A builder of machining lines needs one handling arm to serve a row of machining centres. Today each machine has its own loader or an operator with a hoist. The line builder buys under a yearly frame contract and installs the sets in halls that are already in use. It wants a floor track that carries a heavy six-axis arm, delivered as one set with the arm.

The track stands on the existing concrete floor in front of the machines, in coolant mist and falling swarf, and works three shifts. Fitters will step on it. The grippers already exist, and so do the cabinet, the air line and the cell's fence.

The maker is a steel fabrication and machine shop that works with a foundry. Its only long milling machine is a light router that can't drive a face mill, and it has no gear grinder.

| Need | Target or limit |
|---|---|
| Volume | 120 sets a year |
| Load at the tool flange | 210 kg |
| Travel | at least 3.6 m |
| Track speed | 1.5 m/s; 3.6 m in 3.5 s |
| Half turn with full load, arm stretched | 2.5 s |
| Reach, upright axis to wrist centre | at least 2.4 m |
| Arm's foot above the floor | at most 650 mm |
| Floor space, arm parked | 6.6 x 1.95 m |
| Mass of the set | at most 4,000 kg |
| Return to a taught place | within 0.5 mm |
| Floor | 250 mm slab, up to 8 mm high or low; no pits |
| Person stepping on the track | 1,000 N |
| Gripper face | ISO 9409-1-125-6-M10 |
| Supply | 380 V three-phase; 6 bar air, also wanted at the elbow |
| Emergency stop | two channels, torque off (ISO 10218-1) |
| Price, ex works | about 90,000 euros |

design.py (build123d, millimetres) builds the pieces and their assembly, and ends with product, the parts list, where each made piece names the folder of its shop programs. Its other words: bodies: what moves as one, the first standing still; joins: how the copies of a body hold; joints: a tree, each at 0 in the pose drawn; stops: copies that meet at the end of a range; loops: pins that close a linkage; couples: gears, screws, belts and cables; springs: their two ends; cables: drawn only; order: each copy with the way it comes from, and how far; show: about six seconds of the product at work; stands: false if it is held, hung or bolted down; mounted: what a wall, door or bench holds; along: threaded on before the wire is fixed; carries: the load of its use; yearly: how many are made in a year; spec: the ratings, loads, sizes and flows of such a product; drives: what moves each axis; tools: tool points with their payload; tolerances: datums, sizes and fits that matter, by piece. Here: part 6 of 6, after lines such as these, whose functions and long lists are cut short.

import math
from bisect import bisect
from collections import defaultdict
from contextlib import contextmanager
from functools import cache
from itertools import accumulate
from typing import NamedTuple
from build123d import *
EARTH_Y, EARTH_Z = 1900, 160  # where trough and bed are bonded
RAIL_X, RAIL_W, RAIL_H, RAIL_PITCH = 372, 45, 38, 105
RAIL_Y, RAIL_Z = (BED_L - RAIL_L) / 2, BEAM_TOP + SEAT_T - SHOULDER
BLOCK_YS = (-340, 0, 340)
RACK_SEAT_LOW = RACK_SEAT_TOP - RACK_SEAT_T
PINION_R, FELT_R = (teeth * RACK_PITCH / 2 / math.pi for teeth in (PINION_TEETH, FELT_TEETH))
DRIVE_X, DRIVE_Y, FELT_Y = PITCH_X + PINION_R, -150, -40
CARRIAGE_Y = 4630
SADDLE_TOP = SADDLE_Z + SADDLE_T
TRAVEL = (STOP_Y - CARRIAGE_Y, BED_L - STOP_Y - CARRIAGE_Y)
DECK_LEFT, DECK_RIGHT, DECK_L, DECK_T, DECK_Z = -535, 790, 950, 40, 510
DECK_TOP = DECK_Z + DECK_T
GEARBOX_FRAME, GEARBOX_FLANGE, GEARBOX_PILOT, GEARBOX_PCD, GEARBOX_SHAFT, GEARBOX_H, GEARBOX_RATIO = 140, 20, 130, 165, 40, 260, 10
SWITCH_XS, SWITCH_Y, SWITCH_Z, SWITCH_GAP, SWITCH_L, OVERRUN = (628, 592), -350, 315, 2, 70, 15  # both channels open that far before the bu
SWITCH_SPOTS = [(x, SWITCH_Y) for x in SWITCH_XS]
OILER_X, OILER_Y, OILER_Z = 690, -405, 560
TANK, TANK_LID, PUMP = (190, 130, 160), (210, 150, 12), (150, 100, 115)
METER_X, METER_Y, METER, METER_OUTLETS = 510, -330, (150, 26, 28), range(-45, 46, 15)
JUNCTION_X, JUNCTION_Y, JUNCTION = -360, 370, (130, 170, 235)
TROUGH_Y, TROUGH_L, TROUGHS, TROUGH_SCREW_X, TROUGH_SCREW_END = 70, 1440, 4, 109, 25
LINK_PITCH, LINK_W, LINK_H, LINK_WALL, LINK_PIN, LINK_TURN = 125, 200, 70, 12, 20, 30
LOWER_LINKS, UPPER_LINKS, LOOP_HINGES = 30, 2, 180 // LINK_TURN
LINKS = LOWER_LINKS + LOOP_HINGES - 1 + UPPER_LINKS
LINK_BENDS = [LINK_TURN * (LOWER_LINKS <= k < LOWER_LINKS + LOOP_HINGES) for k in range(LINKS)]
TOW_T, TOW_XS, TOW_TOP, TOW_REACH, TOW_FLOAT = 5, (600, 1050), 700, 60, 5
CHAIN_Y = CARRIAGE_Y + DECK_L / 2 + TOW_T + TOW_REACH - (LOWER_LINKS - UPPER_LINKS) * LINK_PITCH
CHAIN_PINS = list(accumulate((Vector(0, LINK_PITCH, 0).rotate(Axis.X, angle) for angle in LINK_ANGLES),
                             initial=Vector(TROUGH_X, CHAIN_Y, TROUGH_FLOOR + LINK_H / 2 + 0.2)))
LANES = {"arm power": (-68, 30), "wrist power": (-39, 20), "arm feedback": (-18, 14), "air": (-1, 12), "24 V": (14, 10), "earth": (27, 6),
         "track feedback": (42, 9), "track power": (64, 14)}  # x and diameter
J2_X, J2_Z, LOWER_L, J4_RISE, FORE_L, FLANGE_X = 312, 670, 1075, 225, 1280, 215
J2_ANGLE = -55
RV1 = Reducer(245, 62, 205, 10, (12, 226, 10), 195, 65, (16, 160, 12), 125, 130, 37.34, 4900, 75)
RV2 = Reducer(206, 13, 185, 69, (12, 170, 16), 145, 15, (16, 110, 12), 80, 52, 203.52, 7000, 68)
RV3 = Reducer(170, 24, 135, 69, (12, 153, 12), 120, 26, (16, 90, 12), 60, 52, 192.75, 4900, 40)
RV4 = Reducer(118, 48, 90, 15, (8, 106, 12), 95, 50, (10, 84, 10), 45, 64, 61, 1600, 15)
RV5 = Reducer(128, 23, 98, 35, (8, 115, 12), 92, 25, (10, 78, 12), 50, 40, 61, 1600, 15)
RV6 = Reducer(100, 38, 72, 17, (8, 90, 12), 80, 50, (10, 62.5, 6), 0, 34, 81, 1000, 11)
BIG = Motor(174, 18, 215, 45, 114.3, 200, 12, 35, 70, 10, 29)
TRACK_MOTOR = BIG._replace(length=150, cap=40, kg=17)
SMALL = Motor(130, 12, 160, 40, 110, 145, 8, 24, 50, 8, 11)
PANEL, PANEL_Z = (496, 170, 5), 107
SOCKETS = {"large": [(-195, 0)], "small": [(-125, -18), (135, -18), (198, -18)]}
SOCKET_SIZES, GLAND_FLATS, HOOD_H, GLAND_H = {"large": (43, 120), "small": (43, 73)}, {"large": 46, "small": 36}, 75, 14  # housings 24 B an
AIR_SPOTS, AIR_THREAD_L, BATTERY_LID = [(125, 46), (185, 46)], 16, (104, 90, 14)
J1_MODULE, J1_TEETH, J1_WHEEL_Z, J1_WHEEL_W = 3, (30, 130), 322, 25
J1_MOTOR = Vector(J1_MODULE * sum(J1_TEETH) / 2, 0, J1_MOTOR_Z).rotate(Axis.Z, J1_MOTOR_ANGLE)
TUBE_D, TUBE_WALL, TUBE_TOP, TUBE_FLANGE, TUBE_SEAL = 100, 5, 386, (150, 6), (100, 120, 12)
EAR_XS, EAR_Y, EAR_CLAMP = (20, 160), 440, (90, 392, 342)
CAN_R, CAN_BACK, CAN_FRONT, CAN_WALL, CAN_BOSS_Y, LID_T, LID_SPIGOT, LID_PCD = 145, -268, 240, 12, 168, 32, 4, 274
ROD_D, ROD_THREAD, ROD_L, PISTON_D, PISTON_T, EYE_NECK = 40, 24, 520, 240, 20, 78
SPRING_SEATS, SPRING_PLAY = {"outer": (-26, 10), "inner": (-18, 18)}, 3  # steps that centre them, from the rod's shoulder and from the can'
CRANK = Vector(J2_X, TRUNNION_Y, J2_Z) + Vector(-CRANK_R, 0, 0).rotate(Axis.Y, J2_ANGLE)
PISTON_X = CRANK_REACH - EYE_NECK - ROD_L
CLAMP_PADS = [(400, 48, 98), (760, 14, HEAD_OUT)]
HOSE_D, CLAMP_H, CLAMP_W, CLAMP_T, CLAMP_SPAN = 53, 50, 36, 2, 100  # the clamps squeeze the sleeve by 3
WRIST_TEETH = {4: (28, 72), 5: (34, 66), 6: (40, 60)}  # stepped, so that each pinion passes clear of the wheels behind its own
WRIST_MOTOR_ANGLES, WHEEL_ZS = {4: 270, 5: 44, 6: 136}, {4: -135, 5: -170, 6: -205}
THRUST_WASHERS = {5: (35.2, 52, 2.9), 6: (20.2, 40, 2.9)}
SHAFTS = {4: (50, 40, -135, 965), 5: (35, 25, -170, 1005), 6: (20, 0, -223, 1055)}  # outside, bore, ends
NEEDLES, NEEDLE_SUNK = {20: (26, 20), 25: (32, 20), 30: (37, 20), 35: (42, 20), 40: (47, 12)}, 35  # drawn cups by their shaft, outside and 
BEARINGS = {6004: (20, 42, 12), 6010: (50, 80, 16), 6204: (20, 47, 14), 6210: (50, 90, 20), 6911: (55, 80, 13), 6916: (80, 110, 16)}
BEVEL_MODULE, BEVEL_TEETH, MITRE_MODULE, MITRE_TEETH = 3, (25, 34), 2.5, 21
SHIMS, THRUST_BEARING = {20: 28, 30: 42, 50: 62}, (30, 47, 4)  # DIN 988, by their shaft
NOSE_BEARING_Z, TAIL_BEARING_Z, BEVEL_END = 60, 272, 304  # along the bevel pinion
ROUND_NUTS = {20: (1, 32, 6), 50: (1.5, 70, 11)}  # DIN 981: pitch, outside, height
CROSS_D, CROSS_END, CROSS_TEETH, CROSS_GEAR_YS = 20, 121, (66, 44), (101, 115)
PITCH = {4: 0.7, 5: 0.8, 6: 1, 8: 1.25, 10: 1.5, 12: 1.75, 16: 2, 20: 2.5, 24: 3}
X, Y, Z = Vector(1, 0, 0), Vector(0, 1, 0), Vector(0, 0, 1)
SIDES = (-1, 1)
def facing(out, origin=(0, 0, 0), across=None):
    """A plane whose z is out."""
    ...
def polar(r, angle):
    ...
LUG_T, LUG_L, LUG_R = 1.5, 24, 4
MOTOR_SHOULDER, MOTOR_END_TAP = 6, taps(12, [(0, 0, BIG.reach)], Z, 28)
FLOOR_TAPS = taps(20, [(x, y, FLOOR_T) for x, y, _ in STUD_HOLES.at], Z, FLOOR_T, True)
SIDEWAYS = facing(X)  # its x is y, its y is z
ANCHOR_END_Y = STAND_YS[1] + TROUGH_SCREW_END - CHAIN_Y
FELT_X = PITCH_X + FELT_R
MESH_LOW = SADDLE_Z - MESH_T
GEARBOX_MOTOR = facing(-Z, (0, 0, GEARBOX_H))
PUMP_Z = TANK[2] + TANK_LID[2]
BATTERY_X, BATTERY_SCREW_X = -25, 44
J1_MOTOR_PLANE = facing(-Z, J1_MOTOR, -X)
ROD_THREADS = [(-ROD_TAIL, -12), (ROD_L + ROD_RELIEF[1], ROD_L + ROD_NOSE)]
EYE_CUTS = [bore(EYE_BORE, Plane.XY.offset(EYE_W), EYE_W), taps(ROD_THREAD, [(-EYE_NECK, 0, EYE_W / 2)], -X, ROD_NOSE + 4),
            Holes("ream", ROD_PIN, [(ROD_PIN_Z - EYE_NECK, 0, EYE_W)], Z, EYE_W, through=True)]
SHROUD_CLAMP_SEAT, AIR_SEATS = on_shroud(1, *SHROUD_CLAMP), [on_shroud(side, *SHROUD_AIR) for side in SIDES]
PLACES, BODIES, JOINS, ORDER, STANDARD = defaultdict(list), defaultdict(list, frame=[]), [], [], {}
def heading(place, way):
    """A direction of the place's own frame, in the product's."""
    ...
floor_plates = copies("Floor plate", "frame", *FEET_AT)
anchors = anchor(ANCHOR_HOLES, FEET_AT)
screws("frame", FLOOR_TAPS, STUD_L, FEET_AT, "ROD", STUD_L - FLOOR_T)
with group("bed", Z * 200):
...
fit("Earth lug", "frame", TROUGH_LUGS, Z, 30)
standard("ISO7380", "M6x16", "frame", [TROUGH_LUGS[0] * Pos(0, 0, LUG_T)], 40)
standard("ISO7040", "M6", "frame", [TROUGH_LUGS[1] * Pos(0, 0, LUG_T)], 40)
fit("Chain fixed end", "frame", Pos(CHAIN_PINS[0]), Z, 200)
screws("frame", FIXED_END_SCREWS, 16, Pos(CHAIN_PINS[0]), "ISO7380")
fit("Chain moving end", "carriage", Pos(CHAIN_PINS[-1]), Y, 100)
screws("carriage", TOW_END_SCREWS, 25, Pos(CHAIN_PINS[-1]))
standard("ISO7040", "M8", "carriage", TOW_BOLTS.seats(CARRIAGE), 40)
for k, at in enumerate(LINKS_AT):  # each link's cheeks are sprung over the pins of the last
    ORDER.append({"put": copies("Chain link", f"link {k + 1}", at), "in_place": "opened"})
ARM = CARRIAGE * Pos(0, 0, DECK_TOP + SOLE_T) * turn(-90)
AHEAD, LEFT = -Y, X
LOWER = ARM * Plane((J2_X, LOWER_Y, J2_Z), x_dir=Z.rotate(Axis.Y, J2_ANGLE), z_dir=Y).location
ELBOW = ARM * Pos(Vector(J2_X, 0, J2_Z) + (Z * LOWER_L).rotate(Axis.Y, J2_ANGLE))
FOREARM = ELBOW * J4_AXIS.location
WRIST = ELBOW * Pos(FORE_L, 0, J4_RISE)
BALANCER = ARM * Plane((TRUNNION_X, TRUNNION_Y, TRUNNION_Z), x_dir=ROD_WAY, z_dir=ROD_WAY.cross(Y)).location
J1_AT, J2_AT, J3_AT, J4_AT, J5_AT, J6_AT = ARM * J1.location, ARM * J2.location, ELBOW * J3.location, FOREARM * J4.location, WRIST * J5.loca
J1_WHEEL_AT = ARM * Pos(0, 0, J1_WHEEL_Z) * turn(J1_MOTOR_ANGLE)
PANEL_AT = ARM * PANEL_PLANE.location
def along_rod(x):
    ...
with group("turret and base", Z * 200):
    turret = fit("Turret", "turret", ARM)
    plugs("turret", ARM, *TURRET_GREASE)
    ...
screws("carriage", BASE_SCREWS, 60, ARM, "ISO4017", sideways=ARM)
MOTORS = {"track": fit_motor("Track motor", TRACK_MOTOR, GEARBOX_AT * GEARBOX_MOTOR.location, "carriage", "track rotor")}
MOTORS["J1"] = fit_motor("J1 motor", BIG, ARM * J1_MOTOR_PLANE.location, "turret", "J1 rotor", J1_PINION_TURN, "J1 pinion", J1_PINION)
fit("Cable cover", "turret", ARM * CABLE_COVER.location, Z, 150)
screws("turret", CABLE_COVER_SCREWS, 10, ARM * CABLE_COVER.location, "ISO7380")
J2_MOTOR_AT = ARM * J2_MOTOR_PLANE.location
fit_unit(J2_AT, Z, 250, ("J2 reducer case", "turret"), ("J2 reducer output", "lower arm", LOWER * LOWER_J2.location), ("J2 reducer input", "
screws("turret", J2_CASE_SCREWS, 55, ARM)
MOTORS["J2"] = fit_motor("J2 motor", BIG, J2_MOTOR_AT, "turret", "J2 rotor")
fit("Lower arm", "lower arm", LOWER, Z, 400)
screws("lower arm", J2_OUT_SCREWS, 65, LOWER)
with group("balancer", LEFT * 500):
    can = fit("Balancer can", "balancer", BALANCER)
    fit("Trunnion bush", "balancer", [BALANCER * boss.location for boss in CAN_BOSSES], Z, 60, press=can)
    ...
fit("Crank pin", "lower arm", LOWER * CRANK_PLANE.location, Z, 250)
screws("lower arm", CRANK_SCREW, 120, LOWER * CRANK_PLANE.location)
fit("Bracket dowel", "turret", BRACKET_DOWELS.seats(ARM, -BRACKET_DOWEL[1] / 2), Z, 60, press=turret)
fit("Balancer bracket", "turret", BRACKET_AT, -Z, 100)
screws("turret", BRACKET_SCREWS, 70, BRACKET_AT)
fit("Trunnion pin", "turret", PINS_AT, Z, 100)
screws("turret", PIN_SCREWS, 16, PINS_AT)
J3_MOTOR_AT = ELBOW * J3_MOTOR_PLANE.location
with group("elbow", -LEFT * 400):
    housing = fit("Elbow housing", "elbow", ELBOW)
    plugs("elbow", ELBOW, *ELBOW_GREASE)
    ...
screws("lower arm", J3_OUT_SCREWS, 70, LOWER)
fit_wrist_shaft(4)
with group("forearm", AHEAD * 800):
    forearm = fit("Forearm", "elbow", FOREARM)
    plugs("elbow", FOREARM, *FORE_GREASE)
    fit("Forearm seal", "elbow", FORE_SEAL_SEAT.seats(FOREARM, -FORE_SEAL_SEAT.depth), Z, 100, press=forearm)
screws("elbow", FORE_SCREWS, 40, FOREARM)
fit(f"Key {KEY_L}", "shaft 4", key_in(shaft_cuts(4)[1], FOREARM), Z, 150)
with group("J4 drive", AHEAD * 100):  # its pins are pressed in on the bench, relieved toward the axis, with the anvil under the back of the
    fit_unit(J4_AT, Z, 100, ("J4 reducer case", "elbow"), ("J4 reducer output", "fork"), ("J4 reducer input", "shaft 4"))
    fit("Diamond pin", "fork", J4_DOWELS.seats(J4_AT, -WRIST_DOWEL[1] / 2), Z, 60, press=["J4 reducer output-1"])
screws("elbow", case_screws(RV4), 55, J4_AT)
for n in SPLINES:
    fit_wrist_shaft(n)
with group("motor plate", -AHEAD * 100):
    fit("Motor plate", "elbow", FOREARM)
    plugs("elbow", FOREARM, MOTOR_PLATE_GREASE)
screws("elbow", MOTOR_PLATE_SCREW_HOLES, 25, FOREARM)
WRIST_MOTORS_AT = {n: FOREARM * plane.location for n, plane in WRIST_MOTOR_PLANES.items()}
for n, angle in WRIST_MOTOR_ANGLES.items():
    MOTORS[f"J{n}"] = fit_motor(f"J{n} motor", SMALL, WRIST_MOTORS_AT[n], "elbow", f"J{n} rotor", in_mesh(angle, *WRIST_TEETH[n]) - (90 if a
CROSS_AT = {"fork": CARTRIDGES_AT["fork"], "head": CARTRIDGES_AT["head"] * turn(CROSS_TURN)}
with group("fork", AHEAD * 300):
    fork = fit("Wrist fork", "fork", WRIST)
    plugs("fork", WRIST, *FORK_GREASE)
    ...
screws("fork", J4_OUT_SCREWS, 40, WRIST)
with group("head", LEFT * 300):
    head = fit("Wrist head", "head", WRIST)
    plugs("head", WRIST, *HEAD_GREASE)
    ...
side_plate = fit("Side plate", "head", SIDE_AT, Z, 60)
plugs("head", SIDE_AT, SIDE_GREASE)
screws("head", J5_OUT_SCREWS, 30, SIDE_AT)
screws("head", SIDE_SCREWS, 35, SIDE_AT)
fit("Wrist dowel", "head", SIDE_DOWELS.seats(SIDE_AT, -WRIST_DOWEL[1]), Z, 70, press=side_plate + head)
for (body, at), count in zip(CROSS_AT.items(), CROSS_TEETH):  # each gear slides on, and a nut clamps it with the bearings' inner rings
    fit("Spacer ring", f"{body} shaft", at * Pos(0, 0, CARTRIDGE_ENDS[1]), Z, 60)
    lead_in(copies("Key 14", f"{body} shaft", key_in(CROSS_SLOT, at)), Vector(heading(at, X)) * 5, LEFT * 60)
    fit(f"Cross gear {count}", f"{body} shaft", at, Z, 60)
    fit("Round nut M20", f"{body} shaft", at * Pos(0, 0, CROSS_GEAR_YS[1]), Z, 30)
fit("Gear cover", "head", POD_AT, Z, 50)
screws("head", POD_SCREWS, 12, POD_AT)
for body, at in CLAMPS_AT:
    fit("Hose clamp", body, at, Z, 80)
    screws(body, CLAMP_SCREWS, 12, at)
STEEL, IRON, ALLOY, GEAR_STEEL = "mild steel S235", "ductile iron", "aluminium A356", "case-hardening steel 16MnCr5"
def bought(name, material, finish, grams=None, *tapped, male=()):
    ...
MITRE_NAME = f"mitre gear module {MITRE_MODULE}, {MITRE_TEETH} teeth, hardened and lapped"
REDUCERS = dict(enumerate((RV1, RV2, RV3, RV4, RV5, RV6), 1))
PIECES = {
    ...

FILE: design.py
    "Spacer ring": bought("steel spacer ring 20 x 25 x 5", "steel", "steel"),
    "Spacer sleeve": bought("steel spacer ring 20 x 25 x 35", "steel", "steel"),
    "Clamp ring": bought("bearing locating ring 80 x 90 x 3", "steel", "steel"),
    "Bevel pinion": bought(f"bevel gear on a hollow splined shank, module {BEVEL_MODULE}, {BEVEL_TEETH[0]} teeth, hardened and lapped", GEAR_STEEL, "steel", male=[(50, ROUND_NUTS[50][0], BEVEL_END - 13, BEVEL_END)]),
    "Bevel wheel": bought(f"bevel gear on a keyed shank, module {BEVEL_MODULE}, {BEVEL_TEETH[1]} teeth, hardened and lapped", GEAR_STEEL, "steel"),
    "Mitre gear": bought(f"{MITRE_NAME}, on a keyed shank", GEAR_STEEL, "steel"),
    "Mitre shaft": bought(f"{MITRE_NAME}, on a shaft of {CROSS_D}", GEAR_STEEL, "steel", male=[(CROSS_D, ROUND_NUTS[CROSS_D][0], CROSS_GEAR_YS[1], CROSS_END)]),
    "Mitre spindle": bought(f"{MITRE_NAME}, on a splined shank", GEAR_STEEL, "steel"),
    "Spindle washer": bought("bronze thrust washer 25 x 29 x 1", "phosphor bronze", "bronze"),
    "Spindle ring": {**bought("snap ring for a shaft of 25, a circlip without lugs", "spring steel", "blackened steel"), "flexible": True},
    "Thrust bearing": bought("needle thrust bearing AXK 3047 with two washers AS 3047", "bearing steel 100Cr6", "steel", 24),
    **{f"Shim {d}": bought(f"shim ring DIN 988 {d} x {outside}, 0.5 to 1.5 as measured", "steel", "steel") for d, outside in SHIMS.items()},
    **{f"Round nut M{d}": {**bought(f"self-locking slotted round nut M{d} x {pitch}", "steel", "steel"), "threads": [{"male": False, "d": d, "pitch": pitch, "from": (0, 0, 0), "to": (0, 0, height)}]}
       for d, (pitch, _, height) in ROUND_NUTS.items()},
    **{f"Bearing {size} {ring} ring": {"bought": f"BEARING {size}"} for size in (6004, 6204) for ring in ("outer", "inner")},
    **{f"Bearing {size} {ring} ring": bought("deep groove ball bearing {}{}, {} x {} x {}".format(size, seals, *BEARINGS[size]), "bearing steel 100Cr6", "steel", grams / 2)
       for size, seals, grams in ((6010, "-2RS", 260), (6210, "-2RS", 460), (6911, "-2RS", 190), (6916, "", 380)) for ring in ("outer", "inner")},
    **{f"Needle bearing {d}": bought("drawn cup needle bearing HK{0}{3}{1}, {0} x {2} x {3}".format(d, seals, *NEEDLES[d]), "bearing steel 100Cr6", "steel", grams)
       for d, seals, grams in ((20, "-2RS", 24), (25, "-2RS", 33), (30, "", 40), (35, "-2RS", 44), (40, "", 30))},
    **{f"Thrust washer {n}": bought(f"bronze thrust washer {SHAFTS[n][0]} x {size[1]} x 3", "phosphor bronze", "bronze") for n, size in THRUST_WASHERS.items()},
    **{f"Key {length}": bought(f"parallel key DIN6885 A 6 x 6 x {length}, steel C45", "steel C45", "steel") for length in (14, 25)},
    **STANDARD,
}
PIECES["Balancer rod"]["threads"] = [{"male": True, "d": ROD_THREAD, "pitch": PITCH[ROD_THREAD], "from": (0, 0, low), "to": (0, 0, high)} for low, high in ROD_THREADS]
PIECES["Axis motor rotor"]["threads"] = MOTOR_END_TAP.threads()
PIECES["Floor plate"]["threads"] = FLOOR_TAPS.threads()
PIECES["Rod eye"]["threads"] = EYE_CUTS[1].threads()


def hinge(name, on, moves, place, limits=None, **more):
    """About the z of that place."""
    return {"name": name, "type": "hinge", "on": on, "moves": moves, "at": tuple(place.position), "axis": heading(place, Z), **({"range": limits} if limits else {}), **more}


def shaft(body, on, place):
    return hinge(body, on, body, place)


def couple(follows, drive, ratio, *between, **more):
    return {"follows": follows, "drive": drive, "ratio": ratio, "between": [name if name[-1].isdigit() and "-" in name else f"{name}-1" for name in between], **more}


def reduction(follows, n):
    return couple(follows, f"J{n}", REDUCERS[n].ratio, f"J{n} reducer input", f"J{n} reducer output", unit=True)


SPURS = {n: wheel / pinion for n, (pinion, wheel) in WRIST_TEETH.items()}
BEVEL, CROSS, J1_SPUR = BEVEL_TEETH[1] / BEVEL_TEETH[0], CROSS_TEETH[1] / CROSS_TEETH[0], J1_TEETH[1] / J1_TEETH[0]
RATIOS = {"J1": RV1.ratio * J1_SPUR, "J2": RV2.ratio, "J3": RV3.ratio, "J4": RV4.ratio * SPURS[4], "J5": RV5.ratio * BEVEL * SPURS[5], "J6": RV6.ratio * CROSS * SPURS[6]}
SPEEDS = {"J1": 120, "J2": 105, "J3": 110, "J4": 140, "J5": 140, "J6": 220}
TORQUES = {name: (30, 100) if name < "J4" else (13, 38) for name in RATIOS}  # of the motors: rated and peak
EFFICIENCY, PAYLOAD = 0.8, 210
LIMITS = {**{f"J{n}": (rv.rated, 2.5 * rv.rated) for n, rv in REDUCERS.items()}, "J6": (RV6.rated, 1200)}  # of the gearing; the mitre gears set the peak of J6
FLIP = Rot(180, 0, 0)
JOINTS = [
    {"name": "track", "type": "slide", "on": "frame", "moves": "carriage", "at": (RAIL_X, CARRIAGE_Y, RAIL_Z + RAIL_H / 2), "axis": (0, 1, 0), "range": TRAVEL},
    shaft("pinion", "carriage", PINION_AT), shaft("track rotor", "carriage", GEARBOX_AT * Pos(0, 0, GEARBOX_H)), shaft("felt wheel", "carriage", FELT_AT),
    hinge("J1", "carriage", "turret", J1_AT * FLIP, (-185, 185)), shaft("J1 wheel", "turret", J1_WHEEL_AT), shaft("J1 rotor", "turret", ARM * Pos(J1_MOTOR)),
    hinge("J2", "turret", "lower arm", J2_AT, (-60 - J2_ANGLE, 76 - J2_ANGLE)), shaft("J2 rotor", "turret", J2_MOTOR_AT),
    hinge("balancer", "turret", "balancer", BALANCER * facing(Y).location, (-40, 8)),
    {"name": "balancer rod", "type": "slide", "on": "balancer", "moves": "balancer rod", "at": tuple(along_rod(CAN_FRONT).position), "axis": heading(BALANCER, X), "range": (-95, 75)},
    # J3 has all its 312 degrees with the lower arm leaning forward; in other poses the controller narrows J2 and J3 by each other
    hinge("J3", "lower arm", "elbow", J3_AT * FLIP, (-24, 288), after={"J2": 35 - J2_ANGLE}), shaft("J3 rotor", "elbow", J3_MOTOR_AT * FLIP),
    hinge("J4", "elbow", "fork", J4_AT, (-360, 360)), hinge("J5", "fork", "head", J5_AT, (-125, 125)), hinge("J6", "head", "flange", J6_AT, (-360, 360)),
    *(shaft(f"shaft {n}", "elbow", FOREARM * Pos(0, 0, z)) for n, z in WHEEL_ZS.items()), *(shaft(f"J{n} rotor", "elbow", at) for n, at in WRIST_MOTORS_AT.items()),
    shaft("J5 input", "fork", J5_AT), shaft("J6 input", "head", J6_AT), *(shaft(f"{body} shaft", "head", at * Pos(0, 0, 50)) for body, at in CROSS_AT.items()),
    *(hinge(f"link {k + 1}", f"link {k}" if k else "frame", f"link {k + 1}", Pos(pin) * SIDEWAYS.location, (-bend, LINK_TURN - bend), limp=True) for k, (pin, bend) in enumerate(zip(CHAIN_PINS, LINK_BENDS)))]
COUPLES = [
    couple("pinion", "track", math.degrees(1 / PINION_R), "Track pinion", "Rack"), couple("felt wheel", "track", math.degrees(1 / FELT_R), "Felt wheel", "Rack"),
    couple("track rotor", "pinion", GEARBOX_RATIO, "Gearbox input", "Gearbox output", unit=True),
    reduction("J1 wheel", 1), couple("J1 rotor", "J1 wheel", -J1_SPUR, "J1 pinion", "J1 wheel"), reduction("J2 rotor", 2), reduction("J3 rotor", 3),
    reduction("shaft 4", 4), reduction("J5 input", 5), reduction("J6 input", 6),
    # The J5 shaft also turns with J4, and the J6 train with J4 and J5; a couple names only its main term
    couple("shaft 5", "J5 input", BEVEL, "Bevel pinion", "Bevel wheel"),
    couple("head shaft", "J6 input", -1, "Mitre shaft-2", "Mitre gear"), couple("fork shaft", "head shaft", -CROSS, "Cross gear 66", "Cross gear 44"), couple("shaft 6", "fork shaft", 1, "Mitre spindle", "Mitre shaft-1"),
    *(couple(f"J{n} rotor", f"shaft {n}", -SPURS[n], f"J{n} pinion", f"J{n} wheel") for n in WHEEL_ZS)]
DRIVES = [
    {"joint": "track", "by": MOTORS["track"], "rated": 2400, "peak": 6500, "speed": 1500, "brake": True},
    *({"joint": name, "by": MOTORS[name], **{word: min(round(torque * ratio * EFFICIENCY, -1), limit) for word, torque, limit in zip(("rated", "peak"), TORQUES[name], LIMITS[name])},
       "speed": SPEEDS[name], "brake": True} for name, ratio in RATIOS.items())]  # at J2 the balancer gives up to 5,900 N m more
DRIVES[5]["with"], DRIVES[6]["with"] = "J4", "J5"  # their shafts pass through the joints before them; the J6 motor turns with J4 as well


def rolled(links):
    """The carriage and the chain, when that many links have rolled through the loop; the last link finds its own place."""
    return {"track": -2 * LINK_PITCH * links, **{f"link {k + 1}": LINK_TURN * (0 <= k + links - LOWER_LINKS < LOOP_HINGES) - LINK_BENDS[k] for k in range(LINKS - 1)}}


def run(start, end, arm_from, arm_to, seconds):
    steps = abs(end - start)
    return [{"move": {**rolled(start + k * (end - start) // steps), **{name: a + (b - a) * k / steps for name, a, b in zip(SPEEDS, arm_from, arm_to)}}, "seconds": seconds / steps, "steady": True}
            for k in range(1, steps + 1)]


def way(body, frame, *points):
    """Points of a cable on that body; three more numbers give its direction there."""
    return [(body, (frame * Pos(p[:3])).position, Vector(heading(frame, Vector(p[3:]))) if p[3:] else None) for p in points]


def smooth(points):
    """Where no direction is given, it is the mean of those to the two neighbours."""
    spots = [at for _, at, _ in points]
    return [(body, at, (ahead or (at - spots[k - 1]).normalized() + (spots[k + 1] - at).normalized()).normalized()) for k, (body, at, ahead) in enumerate(points)]


def cable(d, *points, finish="black rubber"):
    return {"d": d, "finish": finish, "through": [[body, tuple(at), tuple(ahead)] for body, at, ahead in smooth(points)]}


def strand(trunk, r, angle):
    """One cable of a bundle, which keeps its place beside the bundle's middle."""
    out, side = [], Vector(*polar(1, angle)).rotate(Axis.Z, -90)
    for body, at, ahead in smooth(trunk):
        side = (side - ahead * side.dot(ahead)).normalized()
        out.append((body, at + side * r, ahead))
    return out


def into_motor(body, motor, place, feedback):
    x, z = (0.5 * motor.frame, -motor.length - 0.7 * motor.cap) if feedback else (motor.frame / 2 + 34, -0.82 * motor.length)
    return way(body, place, (x, 0, z, -1, 0, 0))


def through_chain(x):
    links = [point for k, at in enumerate(LINKS_AT) for point in way(f"link {k + 1}", at, (x, LINK_PITCH / 2, 0, 0, 1, 0))]
    return [*way("frame", Pos(CHAIN_PINS[0]), (x, TROUGH_Y - CHAIN_Y, -10, 0, 1, 0), (x, ANCHOR_END_Y - 60, 0, 0, 1, 0), (x, ANCHOR_END_Y + 40, 0, 0, 1, 0)), *links, *way("carriage", Pos(CHAIN_PINS[-1]), (x, -TOW_REACH - 15, 0, 0, -1, 0))]


def on_deck(*points):
    return way("carriage", CARRIAGE, *points)


def into_plug(x, y, top=HOOD_H + GLAND_H):
    return way("carriage", PANEL_AT, (x, y, PANEL[2] + top, 0, 0, -1))


TRACK_MOTOR_AT = GEARBOX_AT * GEARBOX_MOTOR.location
GLANDS = [(JUNCTION_X + JUNCTION[0] / 2 + 14, JUNCTION_Y + y, DECK_TOP + 18) for y in (40, 65)]
TO_SWITCHES = on_deck((*GLANDS[0], 1, 0, 0), (400, 405, 560), (520, 250, 558), (640, 20, 562), (662, -50, 572), (664, -85, 535, 0, -0.3, -1), (700, -120, 470), (755, -200, 440), (755, -350, 385), (700, -420, 375))
TUBE_RUN = way("carriage", ARM, (0, 0, 200, 0, 0, 1)) + way("turret", ARM, (0, 0, TUBE_TOP + 6, 0, 0, 1))
OVER_RIM = way("turret", ARM, (14, 70, 452))
HOSE = [*way("turret", ARM, (60, 170, 408), (*EAR_CLAMP[:2], EAR_CLAMP[2] + CLAMP_H / 2, 0, 1, 0), (190, 560, 480)), *way("lower arm", LOWER, (90, 50, 250)),
        *(point for x, y, z in CLAMP_PADS for point in way("lower arm", LOWER, (x, y, z + CLAMP_H / 2, 1, 0, 0))), *way("lower arm", LOWER, (1000, 60, 270)),
        *way("elbow", ELBOW, (170, 470, 190), (390, 220, 90), (300, 50, -5)), *way("elbow", ELBOW * SHROUD_CLAMP_SEAT.location, (0, 0, CLAMP_H / 2, 0, 1, 0)),
        *way("elbow", ELBOW, (150, -275, 30), (-20, -270, 160, -1, 0, 0.2))]
HOSE[0] = (*HOSE[0][:2], Vector(heading(ARM, Vector(0.2, 1, -0.08))))
TAILS = {1: way("turret", ARM, (-20, -40, 480), (-110, -118, 590), (-230, -135, 635), (-270, -200, 640)), 2: way("turret", ARM, (25, -50, 480), (50, -140, 490), (150, -260, 440), (280, -300, 460)),
         3: way("elbow", ELBOW, (-140, -270, 60), (-120, -220, -130), (-40, -170, -190)), 4: way("elbow", ELBOW, (-230, -220, 90), (-340, -90, -30)),
         5: way("elbow", ELBOW, (-220, -220, 330), (-330, -90, 480), (-375, 30, 470)), 6: way("elbow", ELBOW, (-230, -230, 300), (-360, -170, 450))}
ARM_MOTORS = {1: ("turret", BIG, ARM * J1_MOTOR_PLANE.location), 2: ("turret", BIG, J2_MOTOR_AT), 3: ("elbow", BIG, J3_MOTOR_AT), **{n: ("elbow", SMALL, at) for n, at in WRIST_MOTORS_AT.items()}}


def slack_loop(k):
    """Each cable lies loose for a turn round the inside of the base, so that 1.3 m of it share the twist of J1."""
    r, z = 150 + 17 * (k % 3), 35 + 17 * (k // 3)
    return way("carriage", ARM, *((*polar(r, angle), z, *polar(1, angle - 90), 0) for angle in (110, 20, -70)), (*polar(0.5 * r, -170), z + 45))


def motor_cable(n, feedback):
    """From its socket round the base and up the cable tube, and for the upper motors on through the hose."""
    x, y = SOCKETS["small"][0] if feedback else SOCKETS["large"][0] if n < 4 else SOCKETS["small"][1]
    angle = (270 + 25 * (2 * n - 3) * (1 + feedback) if n < 3 else 45 * (2 * n + feedback))
    start = way("carriage", PANEL_AT, (x, y + (8 * (n - 3.5) if feedback else 16 * ((n - 1) % 3 - 1)), PANEL[2] - 22, 0, 0, -1))
    run = strand(TUBE_RUN + (OVER_RIM + HOSE if n > 2 else []), 16 if n > 2 else 32, angle)
    tail = [(body, at + Z * 12 * feedback, ahead) for body, at, ahead in TAILS[n]]
    return cable(7 if feedback else 13 if n < 4 else 11, *start, *slack_loop(n - 1 + 6 * feedback), *run, *tail, *into_motor(*ARM_MOTORS[n], feedback))


def oil_tube(k, *points):
    """From that outlet of the metering block down through the deck's window."""
    x = DRIVE_X - 78 + 4.5 * k
    return cable(4, *on_deck((METER_X + METER_OUTLETS[k], METER_Y, DECK_TOP + METER[2] + 14, 0, 0, 1), (x, -280, 615), (x, -236, 530), *points), finish="clear")


def oil_to_block(side, k):
    """Round the saddle's near end, for the far rail across under the deck, and back under the saddle to a block's end cap."""
    lane, y, z = 446 + 5 * k, BLOCK_YS[k] - 60, MESH_LOW + 7
    down = [(495 + 5 * k, -300, 465), (500 + 5 * k, -425, 452), (495 + 5 * k, -445, 400)]
    across = [(492 + 4.5 * k, -252, 496), (490, -330, 495 - 5 * k), (478, -456 - 5 * k, 500), *((x, -459 - 5 * k, DECK_Z - 4, -1, 0, 0) for x in (400, -400)), (-480 - 5 * k, -464, 455), (-485 - 5 * k, -450, 395)]
    under = [(side * lane, -385, z, 0, 1, 0), (side * lane, y - 35, z, 0, 1, 0)] if k else []
    return oil_tube(k + 3 * (side > 0), *(down if side > 0 else across), *under, (side * (RAIL_X + 43), y, z, -side, 0, 0))


def lane(name, *points, **more):
    x, d = LANES[name]
    return cable(d, *through_chain(x), *points, **more)


def into_lug(body, seat):
    return way(body, seat, (LUG_L, 0, LUG_R, -1, 0, 0))


# Supply, from the controller's cabinet through the chain. The cabinet holds the isolator and a breaker or fuse for each rail. Its two-channel stop circuit,
#   which the gates of the cell's fence are part of, takes the torque off all seven amplifiers and drops the brakes.
# 380 V three-phase, 32 A: track amplifier, 25 A peak, to the track motor by the cable of 14.
#   J1 to J3, 18 A rated and 60 A peak each: cable of 30 (10 x 6 mm2, and 6 x 1 for the brakes) to the 70 A contacts of the large connector, and on by a cable of 13 (4 mm2) each.
#   J4 to J6, 10 A rated and 30 A peak each: cable of 20 (10 x 2.5 mm2, and 6 x 0.75) to the 40 A contacts of the second small connector, and on by a cable of 11 (2.5 mm2) each.
# Earth: a core in each power cable, and leads of 10 mm2 to the deck, and to the trough and from there to the bed.
# 24 V, 10 A: each brake, 1.2 A from the controller's brake output, in its motor's power cable; lubricator, 1.3 A, and the two overtravel switches,
#   on safety inputs, by the cable of 10 to the junction box.
# 5 V, 2 A: the track encoder by the cable of 9; the arm's encoders by the cable of 14 to the first small connector, and from there by a cable of 7 each.
# 6 V from the battery case, by two leads of 3 to the first small connector: back-up of the arm's encoders.
# Air, 6 bar: hose of 12 to the first port of the base, and hose of 10 on to the self-sealing outlet on the elbow housing; the second port is spare.
# Oil: from the lubricator to the metering block, and from there to the six guide blocks and the felt wheel.
# Cables and tubes are drawn without the clips and ties that hold them along their way
AIR, EARTH = "#2f5fb0 plastic", "#7fa81e plastic"

CABLES = [
    lane("arm power", *on_deck((780, 365, 610), (620, 385, 680), (470, 560, 730), (300, 640, 715)), *into_plug(*SOCKETS["large"][0])),
    lane("wrist power", *on_deck((785, 335, 600), (595, 350, 660), (430, 600, 780), (60, 700, 760), (-105, 620, 690)), *into_plug(*SOCKETS["small"][1])),
    lane("arm feedback", *on_deck((790, 310, 585), (580, 340, 620), (420, 550, 645), (220, 620, 650)), *into_plug(*SOCKETS["small"][0])),
    lane("air", *on_deck((800, 285, 575), (560, 315, 600), (390, 580, 625), (100, 650, 660), (-70, 560, 730)), *into_plug(*AIR_SPOTS[0], 22), finish=AIR),
    lane("24 V", *on_deck((810, 255, 565), (540, 290, 565), (380, 425, 568), (*GLANDS[1], -1, 0, 0))),
    lane("earth", *on_deck((870, 240, 560)), *into_lug("carriage", DECK_LUG), finish=EARTH),
    lane("track power", *on_deck((950, 150, 600), (850, -110, 740)), *into_motor("carriage", TRACK_MOTOR, TRACK_MOTOR_AT, False)),
    lane("track feedback", *on_deck((925, 150, 610), (820, -110, 790)), *into_motor("carriage", TRACK_MOTOR, TRACK_MOTOR_AT, True)),
    cable(6, *way("frame", TROUGH_LUGS[0], (EARTH_Y - TROUGH_Y, 0, 9, -1, 0, 0), (100, 0, 9, -1, 0, 0)), *into_lug("frame", TROUGH_LUGS[0]), finish=EARTH),
    cable(6, *way("frame", TROUGH_LUGS[1], (LUG_L, 0, LUG_R, 1, 0, 0), (100, 0, 170)), *into_lug("frame", BED_LUG), finish=EARTH),
    *(cable(5, *TO_SWITCHES, *on_deck((x + 10, y - 35, 382), (x, y, RACK_SEAT_LOW + SWITCH_GAP + SWITCH_L, 0, 0, -1))) for x, y in SWITCH_SPOTS),
    cable(6, *TO_SWITCHES[:3], *on_deck((730, 0, 558), (745, -220, 620), (740, -280, 770), (740, OILER_Y + 15 + PUMP[1] / 2, 790, 0, -1, 0))),
    cable(HOSE_D, *HOSE),
    *(cable(3, *way("carriage", PANEL_AT, (BATTERY_X - 35, y, -45, -1, 0, 0), (SOCKETS["small"][0][0] + 14.5, SOCKETS["small"][0][1] + y, -12, -1, 0, 0)), finish=finish)
      for y, finish in ((-6, "#c4182a plastic"), (6, "black rubber"))),
    *(motor_cable(n, feedback) for n in ARM_MOTORS for feedback in (False, True)),
    cable(10, *way("carriage", PANEL_AT, (*AIR_SPOTS[0], PANEL[2] - AIR_THREAD_L, 0, 0, -1)), *slack_loop(12), *TUBE_RUN, *OVER_RIM, *HOSE,
          *way("elbow", ELBOW, (-100, -240, 150), (-80, -180, 125), (10, -150, 112)), *way("elbow", ELBOW * AIR_SEATS[0].location, (0, 0, 22, 0, 0, -1)), finish=AIR),
    cable(6, *on_deck((OILER_X + 90, OILER_Y - 55, OILER_Z + PUMP_Z + 14, 0, 0, 1), (750, -495, 770), (580, -490, 700), (METER_X, -400, 580), (METER_X, METER_Y - METER[1] / 2, DECK_TOP + 14, 0, 1, 0)), finish="clear"),
    *(oil_to_block(side, k) for side in SIDES for k in range(len(BLOCK_YS))),
    oil_tube(6, (497, -200, 480), (492, -130, 478), (525, -58, 485), (FELT_X, FELT_Y, SADDLE_TOP, 0, 0, -1), (FELT_X, FELT_Y, MESH_LOW + 15, 0, 0, -1))]


def air(inlet, outlet):
    return {"of": "air", "bar": 6, "bore": 6, "in": tuple(inlet.position), "out": tuple(outlet.position)}


PARKED, CARRYING, REACHING = (0, 0, 0, 0, 0, 0), (-90, 40, 30, 0, -50, 0), (-90, 85, 65, 90, -35, 120)

product = {
    "name": "Floor track (seventh axis) with a six-axis arm",
    "yearly": 120,
    "pieces": PIECES,
    "bodies": dict(BODIES),
    "joins": JOINS,
    # Each pair is screwed together on the bench, has its two dowel holes reamed through both pieces, and is marked and kept as a pair. For this the head
    # sits on both its bearings; a mandrel lines up the two trunnion bores, and another the bearing seats of motor plate and bulkhead.
    "tolerances": {"together": [["Side plate", "Wrist head"], ["Balancer bracket", "Turret"], ["Motor plate", "Elbow housing"]]},
    "joints": JOINTS,
    "stops": [{"joint": "track", "at": at, "between": pair} for at, pair in zip(TRAVEL, (["Striker-2", "Buffer-2"], ["Striker-3", "Buffer-3"]))],
    "loops": [{"between": ["balancer rod", "lower arm"], "at": tuple((ARM * Pos(CRANK)).position), "axis": tuple(LEFT)},
              {"between": ["carriage", f"link {LINKS}"], "type": "slot", "at": tuple(CHAIN_PINS[-1]), "axis": (1, 0, 0), "along": (0, 1, 0)}],
    "couples": COUPLES,
    "springs": [{"copy": f"Balancer {which} spring-1", "from": ["balancer rod", tuple(along_rod(PISTON_X + rear).position)], "to": ["balancer", tuple(along_rod(CAN_FRONT + front).position)]}
                for which, (rear, front) in SPRING_SEATS.items()],
    "drives": DRIVES,
    "tools": [{"on": "J6 reducer output-1", "at": tuple((WRIST * Pos(FLANGE_X, 0, 0)).position), "payload_kg": PAYLOAD}],
    "cables": CABLES,
    "order": ORDER,
    "show": [*run(0, 10, PARKED, CARRYING, 2.2), {"move": dict(zip(SPEEDS, REACHING)), "seconds": 1}, {"move": dict(zip(SPEEDS, CARRYING)), "seconds": 1}, *run(10, 0, CARRYING, PARKED, 2.2)],
    "stands": False,
    "mounted": floor_plates + anchors,
    "carries": [{"on": ["J6 reducer output-1"], "newtons": PAYLOAD * 9.81}, {"on": ["Cover panel 1220-1"], "newtons": 1000}],  # the payload, and a fitter on the cover
    "spec": {"grams": 3700000,
             # One air line, named by its two ends: through the base's panel and through the elbow's wall; the hose between them is among the cables
             "flows": [air(*(PANEL_AT * Pos(*AIR_SPOTS[0], PANEL[2] + z) for z in (20, 2 - AIR_THREAD_L))), air(*(ELBOW * at.offset(20).location for at in AIR_SEATS))],
             "volts": 380, "mates": [["J6 reducer output-1", f"PCD {2 * RV6.out_screws[1]:g}"]]},
}
